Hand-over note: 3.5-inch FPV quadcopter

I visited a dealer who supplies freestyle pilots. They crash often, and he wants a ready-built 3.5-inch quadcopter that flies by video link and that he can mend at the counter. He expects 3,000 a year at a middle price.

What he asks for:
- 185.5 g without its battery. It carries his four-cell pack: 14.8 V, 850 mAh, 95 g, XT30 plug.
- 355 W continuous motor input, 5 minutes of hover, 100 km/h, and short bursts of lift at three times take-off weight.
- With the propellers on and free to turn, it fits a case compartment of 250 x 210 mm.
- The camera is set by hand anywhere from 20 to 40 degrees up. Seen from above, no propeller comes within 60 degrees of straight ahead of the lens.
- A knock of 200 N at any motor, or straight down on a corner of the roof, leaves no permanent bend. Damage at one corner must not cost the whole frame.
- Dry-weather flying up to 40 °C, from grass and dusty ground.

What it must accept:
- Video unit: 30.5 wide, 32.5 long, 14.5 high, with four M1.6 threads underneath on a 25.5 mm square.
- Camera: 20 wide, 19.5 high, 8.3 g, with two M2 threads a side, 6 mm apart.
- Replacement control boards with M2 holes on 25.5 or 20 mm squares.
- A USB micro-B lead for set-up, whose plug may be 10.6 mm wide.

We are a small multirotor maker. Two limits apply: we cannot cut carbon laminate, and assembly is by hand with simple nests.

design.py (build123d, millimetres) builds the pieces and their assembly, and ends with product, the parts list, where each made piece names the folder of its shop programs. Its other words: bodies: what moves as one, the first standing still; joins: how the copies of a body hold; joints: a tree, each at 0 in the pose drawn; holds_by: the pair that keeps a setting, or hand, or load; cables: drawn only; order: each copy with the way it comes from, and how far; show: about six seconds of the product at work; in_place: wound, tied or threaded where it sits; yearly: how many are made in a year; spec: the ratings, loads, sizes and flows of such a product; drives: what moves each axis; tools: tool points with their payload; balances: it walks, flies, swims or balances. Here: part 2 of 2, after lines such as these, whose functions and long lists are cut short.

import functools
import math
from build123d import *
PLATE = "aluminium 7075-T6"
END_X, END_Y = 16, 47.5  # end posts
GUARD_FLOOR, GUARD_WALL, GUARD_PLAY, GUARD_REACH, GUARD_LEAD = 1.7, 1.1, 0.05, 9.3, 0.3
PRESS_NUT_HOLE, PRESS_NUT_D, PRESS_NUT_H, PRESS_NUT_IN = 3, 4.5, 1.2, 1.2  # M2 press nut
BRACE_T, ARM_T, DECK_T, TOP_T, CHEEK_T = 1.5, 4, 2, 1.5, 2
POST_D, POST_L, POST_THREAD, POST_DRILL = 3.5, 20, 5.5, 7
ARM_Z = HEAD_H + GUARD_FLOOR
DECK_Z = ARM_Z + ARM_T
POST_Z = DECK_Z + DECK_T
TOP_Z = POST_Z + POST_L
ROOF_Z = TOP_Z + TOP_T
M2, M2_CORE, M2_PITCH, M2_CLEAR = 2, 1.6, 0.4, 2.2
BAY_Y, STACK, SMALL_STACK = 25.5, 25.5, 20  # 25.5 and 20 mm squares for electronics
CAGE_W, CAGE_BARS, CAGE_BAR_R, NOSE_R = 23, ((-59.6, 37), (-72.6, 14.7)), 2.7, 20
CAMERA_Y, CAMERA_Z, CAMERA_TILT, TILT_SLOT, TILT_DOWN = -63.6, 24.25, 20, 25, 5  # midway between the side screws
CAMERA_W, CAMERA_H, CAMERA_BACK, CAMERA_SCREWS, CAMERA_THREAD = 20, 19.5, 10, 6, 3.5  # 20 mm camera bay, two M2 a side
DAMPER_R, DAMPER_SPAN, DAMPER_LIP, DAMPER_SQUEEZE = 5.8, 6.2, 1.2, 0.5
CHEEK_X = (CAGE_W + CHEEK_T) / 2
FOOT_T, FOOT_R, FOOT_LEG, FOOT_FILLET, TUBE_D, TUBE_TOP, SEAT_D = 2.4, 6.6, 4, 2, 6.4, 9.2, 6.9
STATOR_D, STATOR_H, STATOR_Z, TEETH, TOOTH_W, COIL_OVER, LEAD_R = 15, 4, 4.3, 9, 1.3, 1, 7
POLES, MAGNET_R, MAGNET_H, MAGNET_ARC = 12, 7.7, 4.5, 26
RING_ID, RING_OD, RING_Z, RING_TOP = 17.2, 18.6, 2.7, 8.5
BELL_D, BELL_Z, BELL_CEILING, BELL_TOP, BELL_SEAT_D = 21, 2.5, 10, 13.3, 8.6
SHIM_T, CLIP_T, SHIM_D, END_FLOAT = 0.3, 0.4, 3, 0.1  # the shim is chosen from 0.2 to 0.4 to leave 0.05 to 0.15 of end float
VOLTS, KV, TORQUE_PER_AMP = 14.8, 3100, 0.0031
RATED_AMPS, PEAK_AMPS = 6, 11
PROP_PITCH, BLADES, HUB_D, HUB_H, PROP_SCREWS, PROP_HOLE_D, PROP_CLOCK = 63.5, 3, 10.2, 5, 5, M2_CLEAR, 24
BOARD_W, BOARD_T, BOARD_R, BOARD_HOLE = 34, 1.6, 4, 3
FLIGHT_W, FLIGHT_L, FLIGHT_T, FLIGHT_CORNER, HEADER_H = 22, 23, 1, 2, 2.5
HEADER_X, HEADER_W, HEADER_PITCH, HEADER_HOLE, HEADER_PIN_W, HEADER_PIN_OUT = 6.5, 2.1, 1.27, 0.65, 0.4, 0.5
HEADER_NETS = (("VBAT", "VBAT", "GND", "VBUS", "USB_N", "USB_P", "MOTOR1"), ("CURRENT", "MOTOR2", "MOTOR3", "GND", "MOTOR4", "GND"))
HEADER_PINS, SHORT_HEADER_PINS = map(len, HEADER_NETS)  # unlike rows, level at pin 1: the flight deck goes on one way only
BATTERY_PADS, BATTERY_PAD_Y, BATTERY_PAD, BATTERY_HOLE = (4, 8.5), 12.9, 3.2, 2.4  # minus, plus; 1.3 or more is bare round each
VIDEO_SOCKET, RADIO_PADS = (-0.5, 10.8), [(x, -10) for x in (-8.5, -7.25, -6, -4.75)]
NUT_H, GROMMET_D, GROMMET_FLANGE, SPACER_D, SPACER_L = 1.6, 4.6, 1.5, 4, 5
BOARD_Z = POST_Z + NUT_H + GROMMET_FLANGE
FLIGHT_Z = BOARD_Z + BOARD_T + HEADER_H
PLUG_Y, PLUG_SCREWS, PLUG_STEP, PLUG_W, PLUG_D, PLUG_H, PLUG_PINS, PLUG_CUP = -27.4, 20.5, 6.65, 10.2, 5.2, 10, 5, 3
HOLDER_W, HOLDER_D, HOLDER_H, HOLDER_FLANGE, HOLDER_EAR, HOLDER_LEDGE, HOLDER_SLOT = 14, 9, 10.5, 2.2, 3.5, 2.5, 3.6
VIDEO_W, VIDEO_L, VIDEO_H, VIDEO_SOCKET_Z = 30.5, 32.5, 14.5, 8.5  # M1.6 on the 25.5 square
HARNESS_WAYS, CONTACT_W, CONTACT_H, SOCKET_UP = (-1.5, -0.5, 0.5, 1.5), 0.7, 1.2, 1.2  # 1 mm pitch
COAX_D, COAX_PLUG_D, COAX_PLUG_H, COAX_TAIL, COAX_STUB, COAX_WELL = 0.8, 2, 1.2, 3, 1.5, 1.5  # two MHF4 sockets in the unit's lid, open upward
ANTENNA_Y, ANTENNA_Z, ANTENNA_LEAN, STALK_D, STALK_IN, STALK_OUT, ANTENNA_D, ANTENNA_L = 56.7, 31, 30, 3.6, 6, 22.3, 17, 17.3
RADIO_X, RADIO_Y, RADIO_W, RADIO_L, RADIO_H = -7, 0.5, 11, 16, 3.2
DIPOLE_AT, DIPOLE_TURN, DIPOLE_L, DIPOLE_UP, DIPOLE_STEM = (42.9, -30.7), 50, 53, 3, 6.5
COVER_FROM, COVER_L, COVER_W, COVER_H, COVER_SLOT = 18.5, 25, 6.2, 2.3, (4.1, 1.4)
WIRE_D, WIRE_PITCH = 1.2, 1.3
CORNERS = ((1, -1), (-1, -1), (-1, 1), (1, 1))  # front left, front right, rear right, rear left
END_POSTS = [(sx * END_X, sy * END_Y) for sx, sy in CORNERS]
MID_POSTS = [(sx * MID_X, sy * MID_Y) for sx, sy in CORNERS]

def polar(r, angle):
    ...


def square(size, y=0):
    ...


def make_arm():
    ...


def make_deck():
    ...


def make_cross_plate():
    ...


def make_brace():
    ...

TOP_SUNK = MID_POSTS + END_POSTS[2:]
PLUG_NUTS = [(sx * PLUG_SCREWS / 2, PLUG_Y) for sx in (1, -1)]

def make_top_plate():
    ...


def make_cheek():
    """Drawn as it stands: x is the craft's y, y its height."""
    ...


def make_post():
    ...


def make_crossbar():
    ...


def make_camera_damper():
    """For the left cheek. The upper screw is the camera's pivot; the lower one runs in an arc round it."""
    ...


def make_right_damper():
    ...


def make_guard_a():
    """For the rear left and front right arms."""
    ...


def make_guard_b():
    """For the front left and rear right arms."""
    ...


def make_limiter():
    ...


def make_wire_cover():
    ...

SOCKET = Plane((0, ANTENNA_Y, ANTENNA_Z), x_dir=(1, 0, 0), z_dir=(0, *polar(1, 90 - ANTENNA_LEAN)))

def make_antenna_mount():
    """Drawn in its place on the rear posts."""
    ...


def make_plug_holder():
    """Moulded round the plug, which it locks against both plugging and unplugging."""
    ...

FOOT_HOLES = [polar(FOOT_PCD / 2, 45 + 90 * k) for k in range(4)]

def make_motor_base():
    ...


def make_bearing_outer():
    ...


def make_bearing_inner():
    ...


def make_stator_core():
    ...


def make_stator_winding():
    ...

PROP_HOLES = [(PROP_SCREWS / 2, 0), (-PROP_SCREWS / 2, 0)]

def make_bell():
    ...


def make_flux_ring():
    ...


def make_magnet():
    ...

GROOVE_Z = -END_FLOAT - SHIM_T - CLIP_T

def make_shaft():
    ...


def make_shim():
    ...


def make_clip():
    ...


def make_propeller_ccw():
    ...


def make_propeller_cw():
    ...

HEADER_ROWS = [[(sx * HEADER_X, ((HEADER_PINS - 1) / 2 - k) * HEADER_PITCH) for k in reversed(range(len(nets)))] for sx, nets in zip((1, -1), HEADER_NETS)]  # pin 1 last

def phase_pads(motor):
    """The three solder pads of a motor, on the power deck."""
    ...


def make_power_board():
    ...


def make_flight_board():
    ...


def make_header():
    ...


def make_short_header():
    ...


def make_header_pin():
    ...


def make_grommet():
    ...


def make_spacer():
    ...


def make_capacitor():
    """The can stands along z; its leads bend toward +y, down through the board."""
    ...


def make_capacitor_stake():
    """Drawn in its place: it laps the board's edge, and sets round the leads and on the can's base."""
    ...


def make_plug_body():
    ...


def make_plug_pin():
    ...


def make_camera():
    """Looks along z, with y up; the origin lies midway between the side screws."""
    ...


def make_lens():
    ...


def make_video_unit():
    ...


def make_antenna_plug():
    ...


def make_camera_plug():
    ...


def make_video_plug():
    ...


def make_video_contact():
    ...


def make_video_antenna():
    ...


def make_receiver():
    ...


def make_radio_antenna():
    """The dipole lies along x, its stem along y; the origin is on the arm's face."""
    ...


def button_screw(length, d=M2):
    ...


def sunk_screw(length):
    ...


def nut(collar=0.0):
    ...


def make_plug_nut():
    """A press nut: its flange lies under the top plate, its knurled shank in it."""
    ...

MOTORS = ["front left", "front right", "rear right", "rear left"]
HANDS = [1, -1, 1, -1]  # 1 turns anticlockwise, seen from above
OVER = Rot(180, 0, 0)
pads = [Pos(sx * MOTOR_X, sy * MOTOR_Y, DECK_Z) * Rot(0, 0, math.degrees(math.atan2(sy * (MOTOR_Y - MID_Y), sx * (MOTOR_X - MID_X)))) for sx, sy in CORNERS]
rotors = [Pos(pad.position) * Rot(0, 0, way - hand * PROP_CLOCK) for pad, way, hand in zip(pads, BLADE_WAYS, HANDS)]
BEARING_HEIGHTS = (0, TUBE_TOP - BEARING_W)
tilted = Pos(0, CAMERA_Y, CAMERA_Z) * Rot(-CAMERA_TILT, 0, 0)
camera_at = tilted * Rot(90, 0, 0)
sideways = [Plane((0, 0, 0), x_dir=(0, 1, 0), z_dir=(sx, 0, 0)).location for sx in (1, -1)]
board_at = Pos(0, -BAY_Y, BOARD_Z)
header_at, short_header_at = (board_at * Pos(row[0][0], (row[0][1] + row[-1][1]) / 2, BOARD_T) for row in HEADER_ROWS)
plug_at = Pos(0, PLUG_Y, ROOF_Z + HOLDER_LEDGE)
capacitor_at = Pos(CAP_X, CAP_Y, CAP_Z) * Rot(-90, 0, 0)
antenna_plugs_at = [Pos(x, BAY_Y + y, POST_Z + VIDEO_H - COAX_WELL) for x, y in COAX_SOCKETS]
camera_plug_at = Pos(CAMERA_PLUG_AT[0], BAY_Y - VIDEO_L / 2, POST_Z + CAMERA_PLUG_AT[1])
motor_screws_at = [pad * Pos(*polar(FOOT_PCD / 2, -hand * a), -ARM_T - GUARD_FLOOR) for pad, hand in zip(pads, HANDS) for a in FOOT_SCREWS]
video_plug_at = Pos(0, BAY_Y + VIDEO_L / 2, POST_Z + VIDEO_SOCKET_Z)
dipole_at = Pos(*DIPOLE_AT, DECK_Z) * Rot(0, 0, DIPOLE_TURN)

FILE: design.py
if __name__ == "__main__":
    arm, post, crossbar, cheek, brace = make_arm(), make_post(), make_crossbar(), make_cheek(), make_brace()
    guard_a, guard_b, limiter, cover = make_guard_a(), make_guard_b(), make_limiter(), make_wire_cover()
    plug_nut, antenna_plug = make_plug_nut(), make_antenna_plug()
    base, outer, inner, core, winding = make_motor_base(), make_bearing_outer(), make_bearing_inner(), make_stator_core(), make_stator_winding()
    bell, flux_ring, magnet, shaft, shim, clip = make_bell(), make_flux_ring(), make_magnet(), make_shaft(), make_shim(), make_clip()
    header_pin, grommet, spacer, pin, contact = make_header_pin(), make_grommet(), make_spacer(), make_plug_pin(), make_video_contact()
    short_screw, screw, long_screw, small_screw = button_screw(6), button_screw(8), button_screw(16), button_screw(4, 1.6)
    frame_screw, top_screw, plain_nut, lock_nut = sunk_screw(12), sunk_screw(6), nut(), nut(0.6)
    assembly = Compound(children=[
        Pos(0, 0, DECK_Z) * make_deck(),  # Deck-1
        *[pad * (OVER if hand > 0 else Pos(0, 0, -ARM_T)) * arm for pad, hand in zip(pads, HANDS)],  # Arm
        Pos(0, 0, ARM_Z) * OVER * make_cross_plate(),  # Cross plate-1
        *[Pos(0, y, ARM_Z) * OVER * brace for y in (-END_Y, END_Y)],  # Brace
        *[Pos(x, y, POST_Z) * post for x, y in END_POSTS + MID_POSTS],  # Post
        *[Pos(x, y, ARM_Z - BRACE_T) * OVER * frame_screw for x, y in END_POSTS + MID_POSTS],  # Frame screw
        Pos(0, 0, TOP_Z) * make_top_plate(),  # Top plate-1
        *[Pos(x, y, ROOF_Z) * top_screw for x, y in TOP_SUNK],  # Top screw
        *[Pos(x, y, ROOF_Z) * short_screw for x, y in END_POSTS[:2]],  # Nose screw
        *[Pos(x - CHEEK_T / 2, 0, 0) * sideways[0] * cheek for x in (CHEEK_X, -CHEEK_X)],  # Cheek
        *[Pos(-CAGE_W / 2, y, z) * sideways[0] * crossbar for y, z in CAGE_BARS],  # Crossbar
        *[Pos(0, y, z) * side * Pos(0, 0, CAGE_W / 2 + CHEEK_T) * short_screw for side in sideways for y, z in CAGE_BARS],  # Cage screw
        tilted * sideways[0] * Pos(0, 0, CAMERA_W / 2) * make_camera_damper(),  # Camera damper-1
        tilted * sideways[1] * Pos(0, 0, CAMERA_W / 2) * make_right_damper(),  # Right damper-1
        camera_at * make_camera(),  # Camera-1
        camera_at * make_lens(),  # Lens-1
        *[tilted * side * Pos(0, s * CAMERA_SCREWS / 2, CAGE_W / 2 + CHEEK_T - DAMPER_SQUEEZE) * short_screw for side in sideways for s in (1, -1)],  # Camera screw
        *[pad * Pos(0, 0, -ARM_T - GUARD_FLOOR) * guard_a for pad in pads[1::2]],  # Guard A
        *[pad * Pos(0, 0, -ARM_T - GUARD_FLOOR) * guard_b for pad in pads[::2]],  # Guard B
        *[place * limiter for place in motor_screws_at],  # Limiter
        *[place * OVER * screw for place in motor_screws_at],  # Motor screw
        *[pad * Pos(-COVER_FROM - COVER_L, 0, 0) * cover for pad in pads[2:]],  # Wire cover
        *[pad * base for pad in pads],  # Motor base
        *[pad * Pos(0, 0, z) * outer for pad in pads for z in BEARING_HEIGHTS],  # Bearing outer ring
        *[pad * Pos(0, 0, z) * inner for pad in pads for z in BEARING_HEIGHTS],  # Bearing inner ring
        *[pad * Pos(0, 0, STATOR_Z) * core for pad in pads],  # Stator core
        *[pad * Pos(0, 0, STATOR_Z) * winding for pad in pads],  # Stator winding
        *[rotor * bell for rotor in rotors],  # Bell
        *[rotor * Pos(0, 0, RING_Z) * flux_ring for rotor in rotors],  # Flux ring
        *[rotor * Pos(0, 0, RING_TOP - MAGNET_H) * Rot(0, 0, 360 * k / POLES) * magnet for rotor in rotors for k in range(POLES)],  # Magnet
        *[rotor * shaft for rotor in rotors],  # Shaft
        *[rotor * Pos(0, 0, GROOVE_Z + CLIP_T) * shim for rotor in rotors],  # Shim
        *[rotor * Pos(0, 0, GROOVE_Z) * clip for rotor in rotors],  # Clip
        *[rotor * Pos(0, 0, BELL_TOP) * make_propeller_ccw() for rotor in rotors[::2]],  # Propeller CCW
        *[rotor * Pos(0, 0, BELL_TOP) * make_propeller_cw() for rotor in rotors[1::2]],  # Propeller CW
        *[rotor * Pos(x, y, BELL_TOP + HUB_H) * screw for rotor in rotors for x, y in PROP_HOLES],  # Propeller screw
        board_at * make_power_board(),  # Power board-1
        header_at * make_header(),  # Header-1
        *[board_at * Pos(x, y, -HEADER_PIN_OUT) * header_pin for x, y in HEADER_ROWS[0]],  # Header pin
        short_header_at * make_short_header(),  # Short header-1
        *[board_at * Pos(x, y, -HEADER_PIN_OUT) * header_pin for x, y in HEADER_ROWS[1]],  # Short header pin
        Pos(0, -BAY_Y, FLIGHT_Z) * make_flight_board(),  # Flight board-1
        *[Pos(x, y, DECK_Z) * OVER * long_screw for x, y in square(STACK, -BAY_Y)],  # Board screw
        *[Pos(x, y, POST_Z) * plain_nut for x, y in square(STACK, -BAY_Y)],  # Deck nut
        *[Pos(x, y, POST_Z + NUT_H) * grommet for x, y in square(STACK, -BAY_Y)],  # Grommet
        *[Pos(x, y, BOARD_Z + BOARD_T + GROMMET_FLANGE) * spacer for x, y in square(STACK, -BAY_Y)],  # Spacer
        *[Pos(x, y, BOARD_Z + BOARD_T + GROMMET_FLANGE + SPACER_L) * lock_nut for x, y in square(STACK, -BAY_Y)],  # Board nut
        capacitor_at * make_capacitor(),  # Capacitor-1
        make_capacitor_stake(),  # Capacitor stake-1
        Pos(0, PLUG_Y, ROOF_Z) * make_plug_holder(),  # Plug holder-1
        plug_at * make_plug_body(),  # Plug body-1
        *[plug_at * Pos(x, 0, 0) * pin for x in (PLUG_PINS / 2, -PLUG_PINS / 2)],  # Plug pin
        *[Pos(x, y, ROOF_Z + HOLDER_FLANGE) * short_screw for x, y in PLUG_NUTS],  # Plug screw
        *[Pos(x, y, TOP_Z) * plug_nut for x, y in PLUG_NUTS],  # Plug nut
        Pos(0, BAY_Y, POST_Z) * make_video_unit(),  # Video unit-1
        video_plug_at * make_video_plug(),  # Video plug-1
        *[video_plug_at * Pos(x, -3, 0) * contact for x in HARNESS_WAYS],  # Video contact
        *[Pos(x, y, DECK_Z) * OVER * small_screw for x, y in square(STACK, BAY_Y)],  # Video screw
        make_antenna_mount(),  # Antenna mount-1
        SOCKET.location * make_video_antenna(),  # Video antenna-1
        *[place * antenna_plug for place in antenna_plugs_at],  # Antenna plug
        camera_plug_at * make_camera_plug(),  # Camera plug-1
        Pos(RADIO_X, RADIO_Y, POST_Z) * make_receiver(),  # Receiver-1
        dipole_at * make_radio_antenna(),  # Radio antenna-1
    ])


# ---------------------------------------------------------------- wiring
def lead(points, d, finish="black plastic"):
    """A wire laid through points on the frame, with each corner bent as widely as its legs allow."""
    points = [Vector(p) for p in points]
    legs = [b - a for a, b in zip(points, points[1:])]
    halves = [0, *(math.radians(a.get_angle(b)) / 2 + 1e-6 for a, b in zip(legs, legs[1:])), 0]
    needs, through = [math.tan(half) for half in halves], [(points[0], legs[0])]
    for k in range(1, len(legs)):
        come, go = legs[k - 1].normalized(), legs[k].normalized()
        reach = needs[k] * min(legs[k - 1].length / (needs[k - 1] + needs[k]), legs[k].length / (needs[k] + needs[k + 1]), 8 * d)
        crown = [(points[k] + (go - come) * reach / (2 + 2 * math.cos(halves[k])), come + go)] if halves[k] > 0.4 else []
        through += [(points[k] - come * reach, come), *crown, (points[k] + go * reach, go)]
    through += [(points[-1], legs[-1])]
    through = through[:1] + [a for a, b in zip(through[1:], through[2:]) if min((a[0] - p).length for p in (b[0], points[0])) > 0.3] + through[-1:]
    return {"d": d, "finish": finish, "through": [["frame", [round(v, 2) for v in p], [round(v, 3) for v in way.normalized()]] for p, way in through]}


PHASE_ROUTES = [  # where the wires leave the arm and their mitre there; the order of the pads; the way off a pad; stations (middle wire, step to the next)
    (28, -0.7, -1, (3, -3, 3), [((21, -43.5, 7.8), (0.6, -1.5, 0)), ((19, -43, 19.5), (0.6, -1.1, 0.6)), ((9, -43, 19.5), (0, -0.6, 1.3))]),
    (46, 0, 1, (-0.7, 1.9, 3.8), [((-23, -17.5, 8.9), (0.4, -1.5, 0)), ((-17.9, -16.2, 18), (-0.4, -1, 1.1))]),
    (45, 0, 1, (-1.9, 4.2, 3.2), [((-21.7, 17.6, 10.2), (0.6, 1.3, 0.3)), ((-16.2, 14.4, 12.5), (0.1, 0.2, 1.5)), ((-17.1, 3.9, 13.7), (0.1, 0.3, 1.5)), ((-7, -1.1, 16.9), (2.4, 0.8, 2.1))]),
    (45.2, 0, -1, (0.3, 2, 4.9), [((21.4, 17.8, 10.2), (-0.8, 1.3, 0.3)), ((16.5, 14.7, 12.8), (-0.4, 0.2, 1.5)), ((17.4, 0.9, 12.7), (0.4, 0, 1.3)),
                                    ((17.4, -12.9, 19.6), (0.2, 0.1, 1.5)), ((16.1, -21.3, 20.3), (0, -1.5, 1.6))])]
BOARD_TOP, FLIGHT_TOP, VIDEO_BACK = BOARD_Z + BOARD_T, FLIGHT_Z + FLIGHT_T, BAY_Y + VIDEO_L / 2
BATTERY_Y, BATTERY_RUN, HARNESS_RUN, HARNESS_TURN, CAMERA_RUN, FLOOR_RUN = BATTERY_PAD_Y - BAY_Y, 24, POST_Z + VIDEO_H + 0.7, VIDEO_BACK + 5, 22, POST_Z + 0.6
RED, YELLOW, WHITE, JET = "#d81414 plastic", "#e6d020 plastic", "white plastic", "black plastic"


def phase_wires(k):
    """Three wires from motor k: side by side along its arm, through their stations, to their pads."""
    (along, mitre, order, off, stations), (sx, sy), wires = PHASE_ROUTES[k], CORNERS[k], []
    for n, (x, y) in zip((-1, 0, 1), phase_pads(MOTORS[k])[::order]):
        on_arm = [(pads[k] * Pos(-u, n * sx * sy * WIRE_PITCH, WIRE_D / 2 + 0.1)).position for u in (LEAD_R, along + n * mitre)]
        pad = Vector(x, y - BAY_Y, BOARD_TOP + 0.4)
        wires.append(lead([*on_arm, *(Vector(p) + Vector(step) * n for p, step in stations), pad + off, pad], WIRE_D))
    return wires


battery_leads = [lead([(pin_x, PLUG_Y, ROOF_Z + HOLDER_LEDGE - PLUG_CUP), (pin_x, PLUG_Y, BATTERY_RUN), (pin_x, -19, BATTERY_RUN), (x + 1, -6.5, BATTERY_RUN + 1), (x, BATTERY_Y, BOARD_TOP)], 2, finish)
                 for pin_x, x, finish in zip((-PLUG_PINS / 2, PLUG_PINS / 2), BATTERY_PADS, (JET, RED))]
harness = [lead([(VIDEO_SOCKET[0] + x, VIDEO_SOCKET[1] - BAY_Y - 1.7, FLIGHT_TOP + SOCKET_UP), (VIDEO_SOCKET[0] + x, -10, FLIGHT_TOP + SOCKET_UP), (1.4 * x, -3, HARNESS_RUN), (1.4 * x, VIDEO_BACK - 4, HARNESS_RUN),
                 (x, HARNESS_TURN, HARNESS_RUN), (x, HARNESS_TURN, POST_Z + VIDEO_SOCKET_Z), (x, VIDEO_BACK + 1, POST_Z + VIDEO_SOCKET_Z)], 0.9, finish)
           for x, finish in zip(HARNESS_WAYS, (RED, JET, WHITE, YELLOW))]
CAMERA_SLACK = [(-16, y, 25) for y in (-24, -10)]  # a bow under the top plate, which pays out as the camera tilts up
camera_lead = lead([(0, -47, 19), (0, -42, 19), (-5.5, -34, CAMERA_RUN), *CAMERA_SLACK, (-5.5, -3, CAMERA_RUN), *((camera_plug_at * Pos(0, y, 0)).position for y in (-5.5, -1.5))], 1.5)
camera_lead["through"].insert(0, ["camera", tuple((camera_at * Pos(0, 0, -CAMERA_BACK)).position), (0, *polar(1, -CAMERA_TILT))])
stalk_end = SOCKET.origin - SOCKET.z_dir * STALK_IN
antenna_leads = [lead([stalk_end + (sx * 0.5, 0, 0), stalk_end - SOCKET.z_dir * 8 + (sx * 0.5, 0, 0), (sx * 10, 49.5, 15.5), (sx * 10.5, 49.5, 22.7),
                       *((plug * Pos(0, y, 0.7)).position for y in (COAX_TAIL + 3.5, COAX_TAIL))], COAX_D) for sx, plug in zip((1, -1), antenna_plugs_at)]
radio_leads = [lead([(x, y - BAY_Y, FLIGHT_TOP + 0.2), (x, y - BAY_Y - 3, FLIGHT_TOP + 1.2), (x, -46, FLIGHT_TOP + 1.2), (x, -46, FLOOR_RUN), (x, RADIO_Y - RADIO_L / 2, FLOOR_RUN)], 0.6, finish)
               for (x, y), finish in zip(RADIO_PADS, (RED, JET, WHITE, YELLOW))]
radio_coax = lead([(dipole_at * Pos(0.9, DIPOLE_STEM, 1.6)).position, (29, -19.5, 7.7), (23.5, -17.4, FLOOR_RUN + 0.1), (-3, -17.4, FLOOR_RUN), (-3, RADIO_Y - RADIO_L / 2, FLOOR_RUN)], 1)


# ---------------------------------------------------------------- product
def copies(name, first, last=None):
    return [f"{name}-{k}" for k in range(first, (last or first) + 1)]


def own(name, k, count=1):
    """The copies of a piece that belong to one motor, counted from 0."""
    return copies(name, k * count + 1, (k + 1) * count)


def made(folder, material, finish, **more):
    return {"folder": folder, "material": material, "finish": finish, **more}


def bought(name, material, finish, **more):
    return {"bought": name, "material": material, "finish": finish, **more}


def thread(male, start, end, d=M2):
    return {"male": male, "d": d, "pitch": M2_PITCH if d == M2 else 0.35, "from": start, "to": end}


def screw_of(name, length, d=M2, head=0):
    return bought(f"{name}, with a locking patch", "steel", "#8e8e90 steel", threads=[thread(True, (0, 0, -head), (0, 0, -length), d)])


def put(names, way, travel):
    return {"put": names, "from": way, "travel": travel}


ABOVE, BELOW, LEFT, RIGHT = (0, 0, 1), (0, 0, -1), (1, 0, 0), (-1, 0, 0)
CARBON, BLACK, ANODISED = "#3a3a3c anodised", "#262628 plastic", "#303032 anodised"
PROPELLERS = ["Propeller CCW-1", "Propeller CW-1", "Propeller CCW-2", "Propeller CW-2"]
GUARDS = ["Guard B-1", "Guard A-1", "Guard B-2", "Guard A-2"]
STATOR, BEARING, XT30 = "wound motor stator 1504, 9 teeth, 3100 rpm/V, 16.8 V 11 A", "ball bearing MR52ZZ 2x5x2.5", "battery plug XT30U-M, 30 A class"
HEADER, SHORT_HEADER = (f"pin header 1 x {len(nets)}, {HEADER_PITCH} mm" for nets in HEADER_NETS)
HEADER_UNITS = [["Header-1", *copies("Header pin", 1, HEADER_PINS)], ["Short header-1", *copies("Short header pin", 1, SHORT_HEADER_PINS)]]
HARNESS_PLUG = "harness plug, 1 mm pitch, keyed"
CAMERA, VIDEO = "FPV camera module 20 mm, 155 degrees", "digital video transmitter 5.8 GHz, 7.4 to 26.4 V"


def motor_steps(k):
    """Each finished rotor is spun and balanced to G6.3 with putty in the free rim of its flux ring. Each motor is screwed down before the next is taken up."""
    rings, guard = list(zip(own("Bearing outer ring", k, 2), own("Bearing inner ring", k, 2))), GUARDS[k]
    return [
        {"group": f"rotor {k + 1}", "steps": [{"put": own("Bell", k)}, put(own("Flux ring", k), BELOW, 10), put(own("Magnet", k, POLES), BELOW, 10), put(own("Shaft", k), BELOW, 25)]},
        {"group": f"motor {k + 1}", "steps": [{"put": own("Motor base", k)}, put(rings[0], BELOW, 6), put(rings[1], ABOVE, 6), put(own("Stator core", k) + own("Stator winding", k), ABOVE, 12),
                                              put([f"@rotor {k + 1}"], ABOVE, 15), put(own("Shim", k), BELOW, 4), put(own("Clip", k), tuple(-rotors[k].x_axis.direction), 5)]},
        {"group": f"guard {k + 1}", "steps": [{"put": [guard]}, put(own("Limiter", k, 3), BELOW, 4)]},
        put([f"@guard {k + 1}"], BELOW, 10), put([f"@motor {k + 1}"], ABOVE, 20), put(own("Motor screw", k, 3), BELOW, 12)]


def motor_joins(k):
    base, bell, flux, shaft, core = (own(name, k)[0] for name in ("Motor base", "Bell", "Flux ring", "Shaft", "Stator core"))
    return [[core, base, "glue"], [flux, bell, "press"], [shaft, bell, "press"], *([m, flux, "glue"] for m in own("Magnet", k, POLES)),
            *([r, base, "press"] for r in own("Bearing outer ring", k, 2)), *([sleeve, GUARDS[k], "press"] for sleeve in own("Limiter", k, 3))]


TURNING = (("Bell", 1), ("Flux ring", 1), ("Magnet", POLES), ("Shaft", 1), ("Shim", 1), ("Clip", 1), ("Bearing inner ring", 2), ("Propeller screw", 2))


def flight(turns, seconds, **more):
    return {"move": {**{name: 360 * turns for name in MOTORS}, **more}, "seconds": seconds, "steady": True}


product = {
    "name": "3.5-inch FPV quadcopter",
    "yearly": 3000,
    "pieces": {
        "Deck": made("deck", PLATE, CARBON),
        "Arm": made("arm", PLATE, CARBON),
        "Cross plate": made("cross_plate", PLATE, CARBON),
        "Brace": made("brace", PLATE, CARBON),
        "Top plate": made("top_plate", PLATE, CARBON),
        "Cheek": made("cheek", PLATE, CARBON),
        "Post": made("post", "aluminium 6061-T6", ANODISED, threads=[thread(False, (0, 0, 0), (0, 0, POST_THREAD)), thread(False, (0, 0, POST_L), (0, 0, POST_L - POST_THREAD))]),
        "Crossbar": made("crossbar", "aluminium 6061-T6", ANODISED, threads=[thread(False, (0, 0, 0), (0, 0, POST_THREAD)), thread(False, (0, 0, CAGE_W), (0, 0, CAGE_W - POST_THREAD))]),
        "Camera damper": made("camera_damper", "silicone", "#303032 rubber"),
        "Right damper": made("right_damper", "silicone", "#303032 rubber"),
        "Guard A": made("guard_a", "TPU", BLACK),
        "Guard B": made("guard_b", "TPU", BLACK),
        "Wire cover": made("wire_cover", "PVC", BLACK),
        "Antenna mount": made("antenna_mount", "TPU", BLACK),
        "Plug holder": made("plug_holder", "PC-ABS V0", BLACK),
        "Motor base": made("motor_base", "aluminium 6061-T6", ANODISED, threads=[thread(False, (x, y, 0), (x, y, FOOT_T)) for x, y in FOOT_HOLES]),
        "Bell": made("bell", "aluminium 6061-T6", "#4a4a4e anodised", threads=[thread(False, (x, y, BELL_TOP), (x, y, BELL_CEILING)) for x, y in PROP_HOLES]),
        "Flux ring": made("flux_ring", "mild steel S235", "nickel steel"),
        "Shaft": made("shaft", "stainless steel 420", "stainless steel"),
        "Propeller CCW": made("propeller_ccw", "PC", "#8c8c90 plastic"),

        "Propeller CW": made("propeller_cw", "PC", "#8c8c90 plastic"),
        "Power board": made("power_board", "FR4", "green plastic"),
        "Flight board": made("flight_board", "FR4", "green plastic"),
        "Stator core": bought(STATOR, "electrical steel", "#6f7d4a paint", grams=2.2),
        "Stator winding": bought(STATOR, "copper", "copper", grams=1.6),
        "Magnet": bought("motor rotor magnet, arc N52SH 4.5 x 3.7 x 0.9", "neodymium", "nickel steel", grams=0.11),
        "Bearing outer ring": bought(BEARING, "steel", "steel", grams=0.13),
        "Bearing inner ring": bought(BEARING, "steel", "steel", grams=0.06),
        "Limiter": bought("compression limiter M2, 3 x 2.2 x 1.7", "steel", "steel"),
        "Shim": bought("shim washer 2 x 3 x 0.3", "brass", "brass"),
        "Clip": {"bought": "DIN6799 1.5"},
        "Header": bought(HEADER, "PA6", "black plastic", grams=0.06),
        "Header pin": bought(HEADER, "brass", "gold", grams=0.01),
        "Short header": bought(SHORT_HEADER, "PA6", "black plastic", grams=0.05),
        "Short header pin": bought(SHORT_HEADER, "brass", "gold", grams=0.01),
        "Grommet": bought("M2 board grommet", "silicone", "black rubber"),
        "Spacer": bought("M2 spacer 4 x 5", "PA6", "black plastic"),
        "Capacitor": bought("low-ESR electrolytic capacitor 470 uF 25 V, 10 x 12.5", "aluminium", "#77777a plastic", grams=1.7),
        "Capacitor stake": bought("epoxy resin for staking", "resin", "#3c3c3e plastic", grams=0.15),
        "Plug body": bought(XT30, "PA6", "#18181a plastic", grams=0.4),
        "Plug pin": bought(XT30, "brass", "gold", grams=0.35),
        "Camera": bought(CAMERA, "aluminium", "#2c2c2e paint", grams=7.8,
                         threads=[thread(False, (sx * CAMERA_W / 2, sy * CAMERA_SCREWS / 2, 0), (sx * (CAMERA_W / 2 - CAMERA_THREAD), sy * CAMERA_SCREWS / 2, 0)) for sx, sy in CORNERS]),
        "Lens": bought(CAMERA, "glass", "#26262c plastic", grams=0.5),
        "Video unit": bought(VIDEO, "aluminium", "#5c5c60 paint", grams=28, threads=[thread(False, (x, y, 0), (x, y, 3.5), 1.6) for x, y in square(STACK)]),
        "Video plug": bought(HARNESS_PLUG, "PA6", "white plastic", grams=0.07),
        "Video contact": bought(HARNESS_PLUG, "brass", "gold", grams=0.01),
        "Video antenna": bought("dual-band video antenna with two coaxial leads", "ABS", BLACK, grams=3),
        "Antenna plug": bought("coaxial plug MHF4", "brass", "gold", grams=0.02),
        "Camera plug": bought("micro-coaxial plug of the camera lead, keyed", "brass", "nickel steel", grams=0.1),
        "Receiver": bought("sleeved radio receiver 2.4 GHz, 5 V", "FR4", "#b4b4b8 plastic", grams=0.8),
        "Radio antenna": bought("T dipole antenna 2.4 GHz with coaxial lead", "PVC", "#1c1c1e plastic", grams=0.8),
        "Frame screw": screw_of("countersunk socket screw DIN 7991 M2x12", 12, head=1),
        "Top screw": screw_of("countersunk socket screw DIN 7991 M2x6", 6, head=1),
        **{name: screw_of("button head socket screw M2x6", 6) for name in ("Nose screw", "Cage screw", "Camera screw", "Plug screw")},
        **{name: screw_of("button head socket screw M2x8", 8) for name in ("Motor screw", "Propeller screw")},
        "Board screw": screw_of("button head socket screw M2x16", 16),
        "Video screw": screw_of("button head socket screw M1.6x4", 4, 1.6),
        "Board nut": {"bought": "ISO10511 M2"},
        "Deck nut": {"bought": "ISO4032 M2"},  # keeps its board screw on the deck while the controller is changed
        "Plug nut": bought("knurled press nut M2 for 1.5 mm plate", "steel", "zinc steel", threads=[thread(False, (0, 0, PRESS_NUT_IN), (0, 0, -PRESS_NUT_H))]),
    },
    "bodies": {
        "frame": ["Deck-1"],
        **{f"{name} rotor": [PROPELLERS[k], *(c for piece, count in TURNING for c in own(piece, k, count))] for k, name in enumerate(MOTORS)},
        "camera": ["Camera-1", "Lens-1", *copies("Camera screw", 1, 4)],
    },
    "joins": [
        *(join for k in range(4) for join in motor_joins(k)),
        *([h, board, "solder"] for _, *pins in HEADER_UNITS for h in pins for board in ("Power board-1", "Flight board-1")),
        ["Capacitor-1", "Power board-1", "solder"], ["Capacitor stake-1", "Power board-1", "glue"], ["Capacitor stake-1", "Capacitor-1", "glue"],
        ["Plug holder-1", "Plug body-1", "overmould"], *([nut, "Top plate-1", "press"] for nut in copies("Plug nut", 1, 2)),
        *([plug, "Video unit-1", "press"] for plug in ("Video plug-1", "Camera plug-1", *copies("Antenna plug", 1, 2))),  # plugged in by hand and held by their friction locks
        ["Antenna mount-1", "Post-3", "press"], ["Antenna mount-1", "Post-4", "press"], ["Video antenna-1", "Antenna mount-1", "press"],
        ["Wire cover-1", "Arm-3", "glue"], ["Wire cover-2", "Arm-4", "glue"], ["Receiver-1", "Deck-1", "glue"],  # on double-sided tape
        ["Radio antenna-1", "Arm-1", "glue"],
    ],
    "joints": [
        *({"name": name, "type": "hinge", "on": "frame", "moves": f"{name} rotor", "at": tuple(pad.position + (0, 0, STATOR_Z)), "axis": (0, 0, hand)} for name, pad, hand in zip(MOTORS, pads, HANDS)),
        {"name": "camera tilt", "type": "hinge", "on": "frame", "moves": "camera", "at": tuple((tilted * Pos(0, 0, CAMERA_SCREWS / 2)).position), "axis": RIGHT, "range": [-TILT_DOWN, TILT_SLOT],
         "holds_by": ["Camera screw-1", "Camera damper-1"]},  # 15 to 45 degrees up, between the two crossbars; all four screws squeeze their dampers by 14%
    ],
    "drives": [{"joint": name, "by": own("Stator core", k) + own("Magnet", k, POLES)[:1], "rated": TORQUE_PER_AMP * RATED_AMPS, "peak": TORQUE_PER_AMP * PEAK_AMPS, "speed": 6 * KV * VOLTS, "brake": False}
               for k, name in enumerate(MOTORS)],
    "tools": [{"on": "Top plate-1", "at": (0, 15, ROOF_Z), "payload_kg": 0.095}],  # the four-cell 850 mAh pack, which the pilot straps on
    "balances": True,
    # Rails
    #   VBAT  14.8 V (16.8 full), 45 A peak: pack, XT30, red and black leads of 16 AWG (1.3 mm2) in thin FEP for 200 C, the power deck's battery pads
    #         with the capacitor and a surge diode, shunt, planes
    #   +12V  0.1 A, regulator on the power deck: the four gate drivers
    #   +5V   1 A, step-down converter on the flight deck, from VBAT over the headers, or USB, each through its own diode: receiver and the 3.3 V regulator
    #   +3V3  0.3 A, regulator on the flight deck: flight processor and gyro; the power deck's own step-down converter feeds its four processors
    # Loads and signals
    #   each motor      6 A rated, 11 A peak: six 35 A transistors, a gate driver and a processor that senses back-EMF; three 1.2 mm wires of 22 AWG in FEP
    #   video unit      VBAT, 1 A, ground and a serial pair: four-wire harness from the flight deck's socket
    #   camera          fed and read by the video unit over its coaxial bundle and plug; the antenna hangs on two coaxial leads with MHF4 plugs
    #   receiver        +5V, ground and a serial pair on four wires; one coaxial lead to the T antenna
    #   protection      no fuse, which would drop the craft: the flight processor reads the shunt, allows 45 A for 2 s (plug and leads gain 12 K),
    #                   and then holds the throttle to the plug's 30 A; it warns of a low pack
    #   stop            no switch: disarming or a lost link stops the motors, and unplugging isolates the craft
    "cables": [*(wire for k in range(4) for wire in phase_wires(k)), *battery_leads, *harness, camera_lead, *antenna_leads, *radio_leads, radio_coax],
    "order": [
        # The frame is stacked upward on a flat nest. Its screws stand in their countersinks as pilots: each arm drops over two, the deck over all eight,
        # and each post, held in a collet, is run down on its own screw before the next is taken up.
        {"put": ["Cross plate-1"]}, put(copies("Frame screw", 5, 8), BELOW, 16), *(put(own("Arm", k), ABOVE, 14) for k in range(4)),
        *(step for k in range(2) for step in (put(own("Brace", k), BELOW, 10), put(own("Frame screw", k, 2), BELOW, 16))),
        {"group": "deck", "steps": [{"put": ["Deck-1"]}, put(copies("Board screw", 1, 4), BELOW, 20), put(copies("Deck nut", 1, 4), ABOVE, 18),
                                    put(["Video unit-1"], ABOVE, 20), put(copies("Video screw", 1, 4), BELOW, 8)]},
        put(["@deck"], ABOVE, 14), *(put(own("Post", k), ABOVE, 25) for k in range(8)),
        put(["Video plug-1", *copies("Video contact", 1, 4)], (0, 1, 0), 8),
        {"group": "controller", "steps": [{"put": ["Power board-1"]}, *(put(unit, ABOVE, 6) for unit in HEADER_UNITS), put(["Flight board-1"], ABOVE, 6),
                                          put(["Capacitor-1"], ABOVE, 10), {"put": ["Capacitor stake-1"], "in_place": "poured"}, put(copies("Grommet", 1, 4), BELOW, 10)]},
        put(["@controller"], ABOVE, 20), put(copies("Spacer", 1, 4), ABOVE, 12), put(copies("Board nut", 1, 4), ABOVE, 8), put(["Receiver-1"], ABOVE, 20),
        *(step for k in range(4) for step in motor_steps(k)),
        put([*copies("Wire cover", 1, 2), "Radio antenna-1"], ABOVE, 10),
        {"group": "right cheek", "steps": [{"put": ["Cheek-2"]}, put(["Right damper-1"], LEFT, 6)]},
        {"group": "cage", "steps": [{"put": ["Cheek-1"]}, put(["Camera damper-1"], RIGHT, 6), put(copies("Crossbar", 1, 2), RIGHT, 10), put(copies("Cage screw", 1, 2), LEFT, 10),
                                    put(["Camera-1", "Lens-1"], RIGHT, 30), put(copies("Camera screw", 1, 2), LEFT, 10), put(["@right cheek"], RIGHT, 10),
                                    put(copies("Cage screw", 3, 4) + copies("Camera screw", 3, 4), RIGHT, 10)]},
        put(["@cage"], ABOVE, 35), put(["Camera plug-1"], (0, -1, 0), 4),
        # The antenna goes into its mount on the bench, plugs first; they come out of the mount's open front, and are pressed on from above while the lid is off.
        {"group": "antenna", "steps": [{"put": ["Antenna mount-1"]}, put(["Video antenna-1"], tuple(SOCKET.z_dir), 12)]},
        put(["@antenna"], ABOVE, 20), put(copies("Antenna plug", 1, 2), ABOVE, 4),
        # The battery plug is soldered to the board's leads before the lid goes on. Turned lengthwise and tilted, it passes through the lid's window, so the lid comes off free of all wires.
        {"group": "lid", "steps": [{"put": ["Top plate-1"]}, put(copies("Plug nut", 1, 2), BELOW, 6)]},
        put(["@lid"], ABOVE, 20), put(copies("Top screw", 1, 6) + copies("Nose screw", 1, 2), ABOVE, 10),
        {"group": "plug", "steps": [{"put": ["Plug body-1", *copies("Plug pin", 1, 2)]}, put(["Plug holder-1"], ABOVE, 15)]},
        put(["@plug"], ABOVE, 3), put(copies("Plug screw", 1, 2), ABOVE, 15),
        put(PROPELLERS, ABOVE, 10), put(copies("Propeller screw", 1, 8), ABOVE, 12),
    ],
    "show": [{"move": {"camera tilt": 20}, "seconds": 0.8}, {"move": {"camera tilt": 0}, "seconds": 0.7}, flight(1, 1), flight(4, 1.2), flight(14, 2.3)],
    "spec": {"grams": 185.5, "volts": VOLTS, "watts": 4 * RATED_AMPS * VOLTS},  # without the pack; with the wires and the boards' parts
}
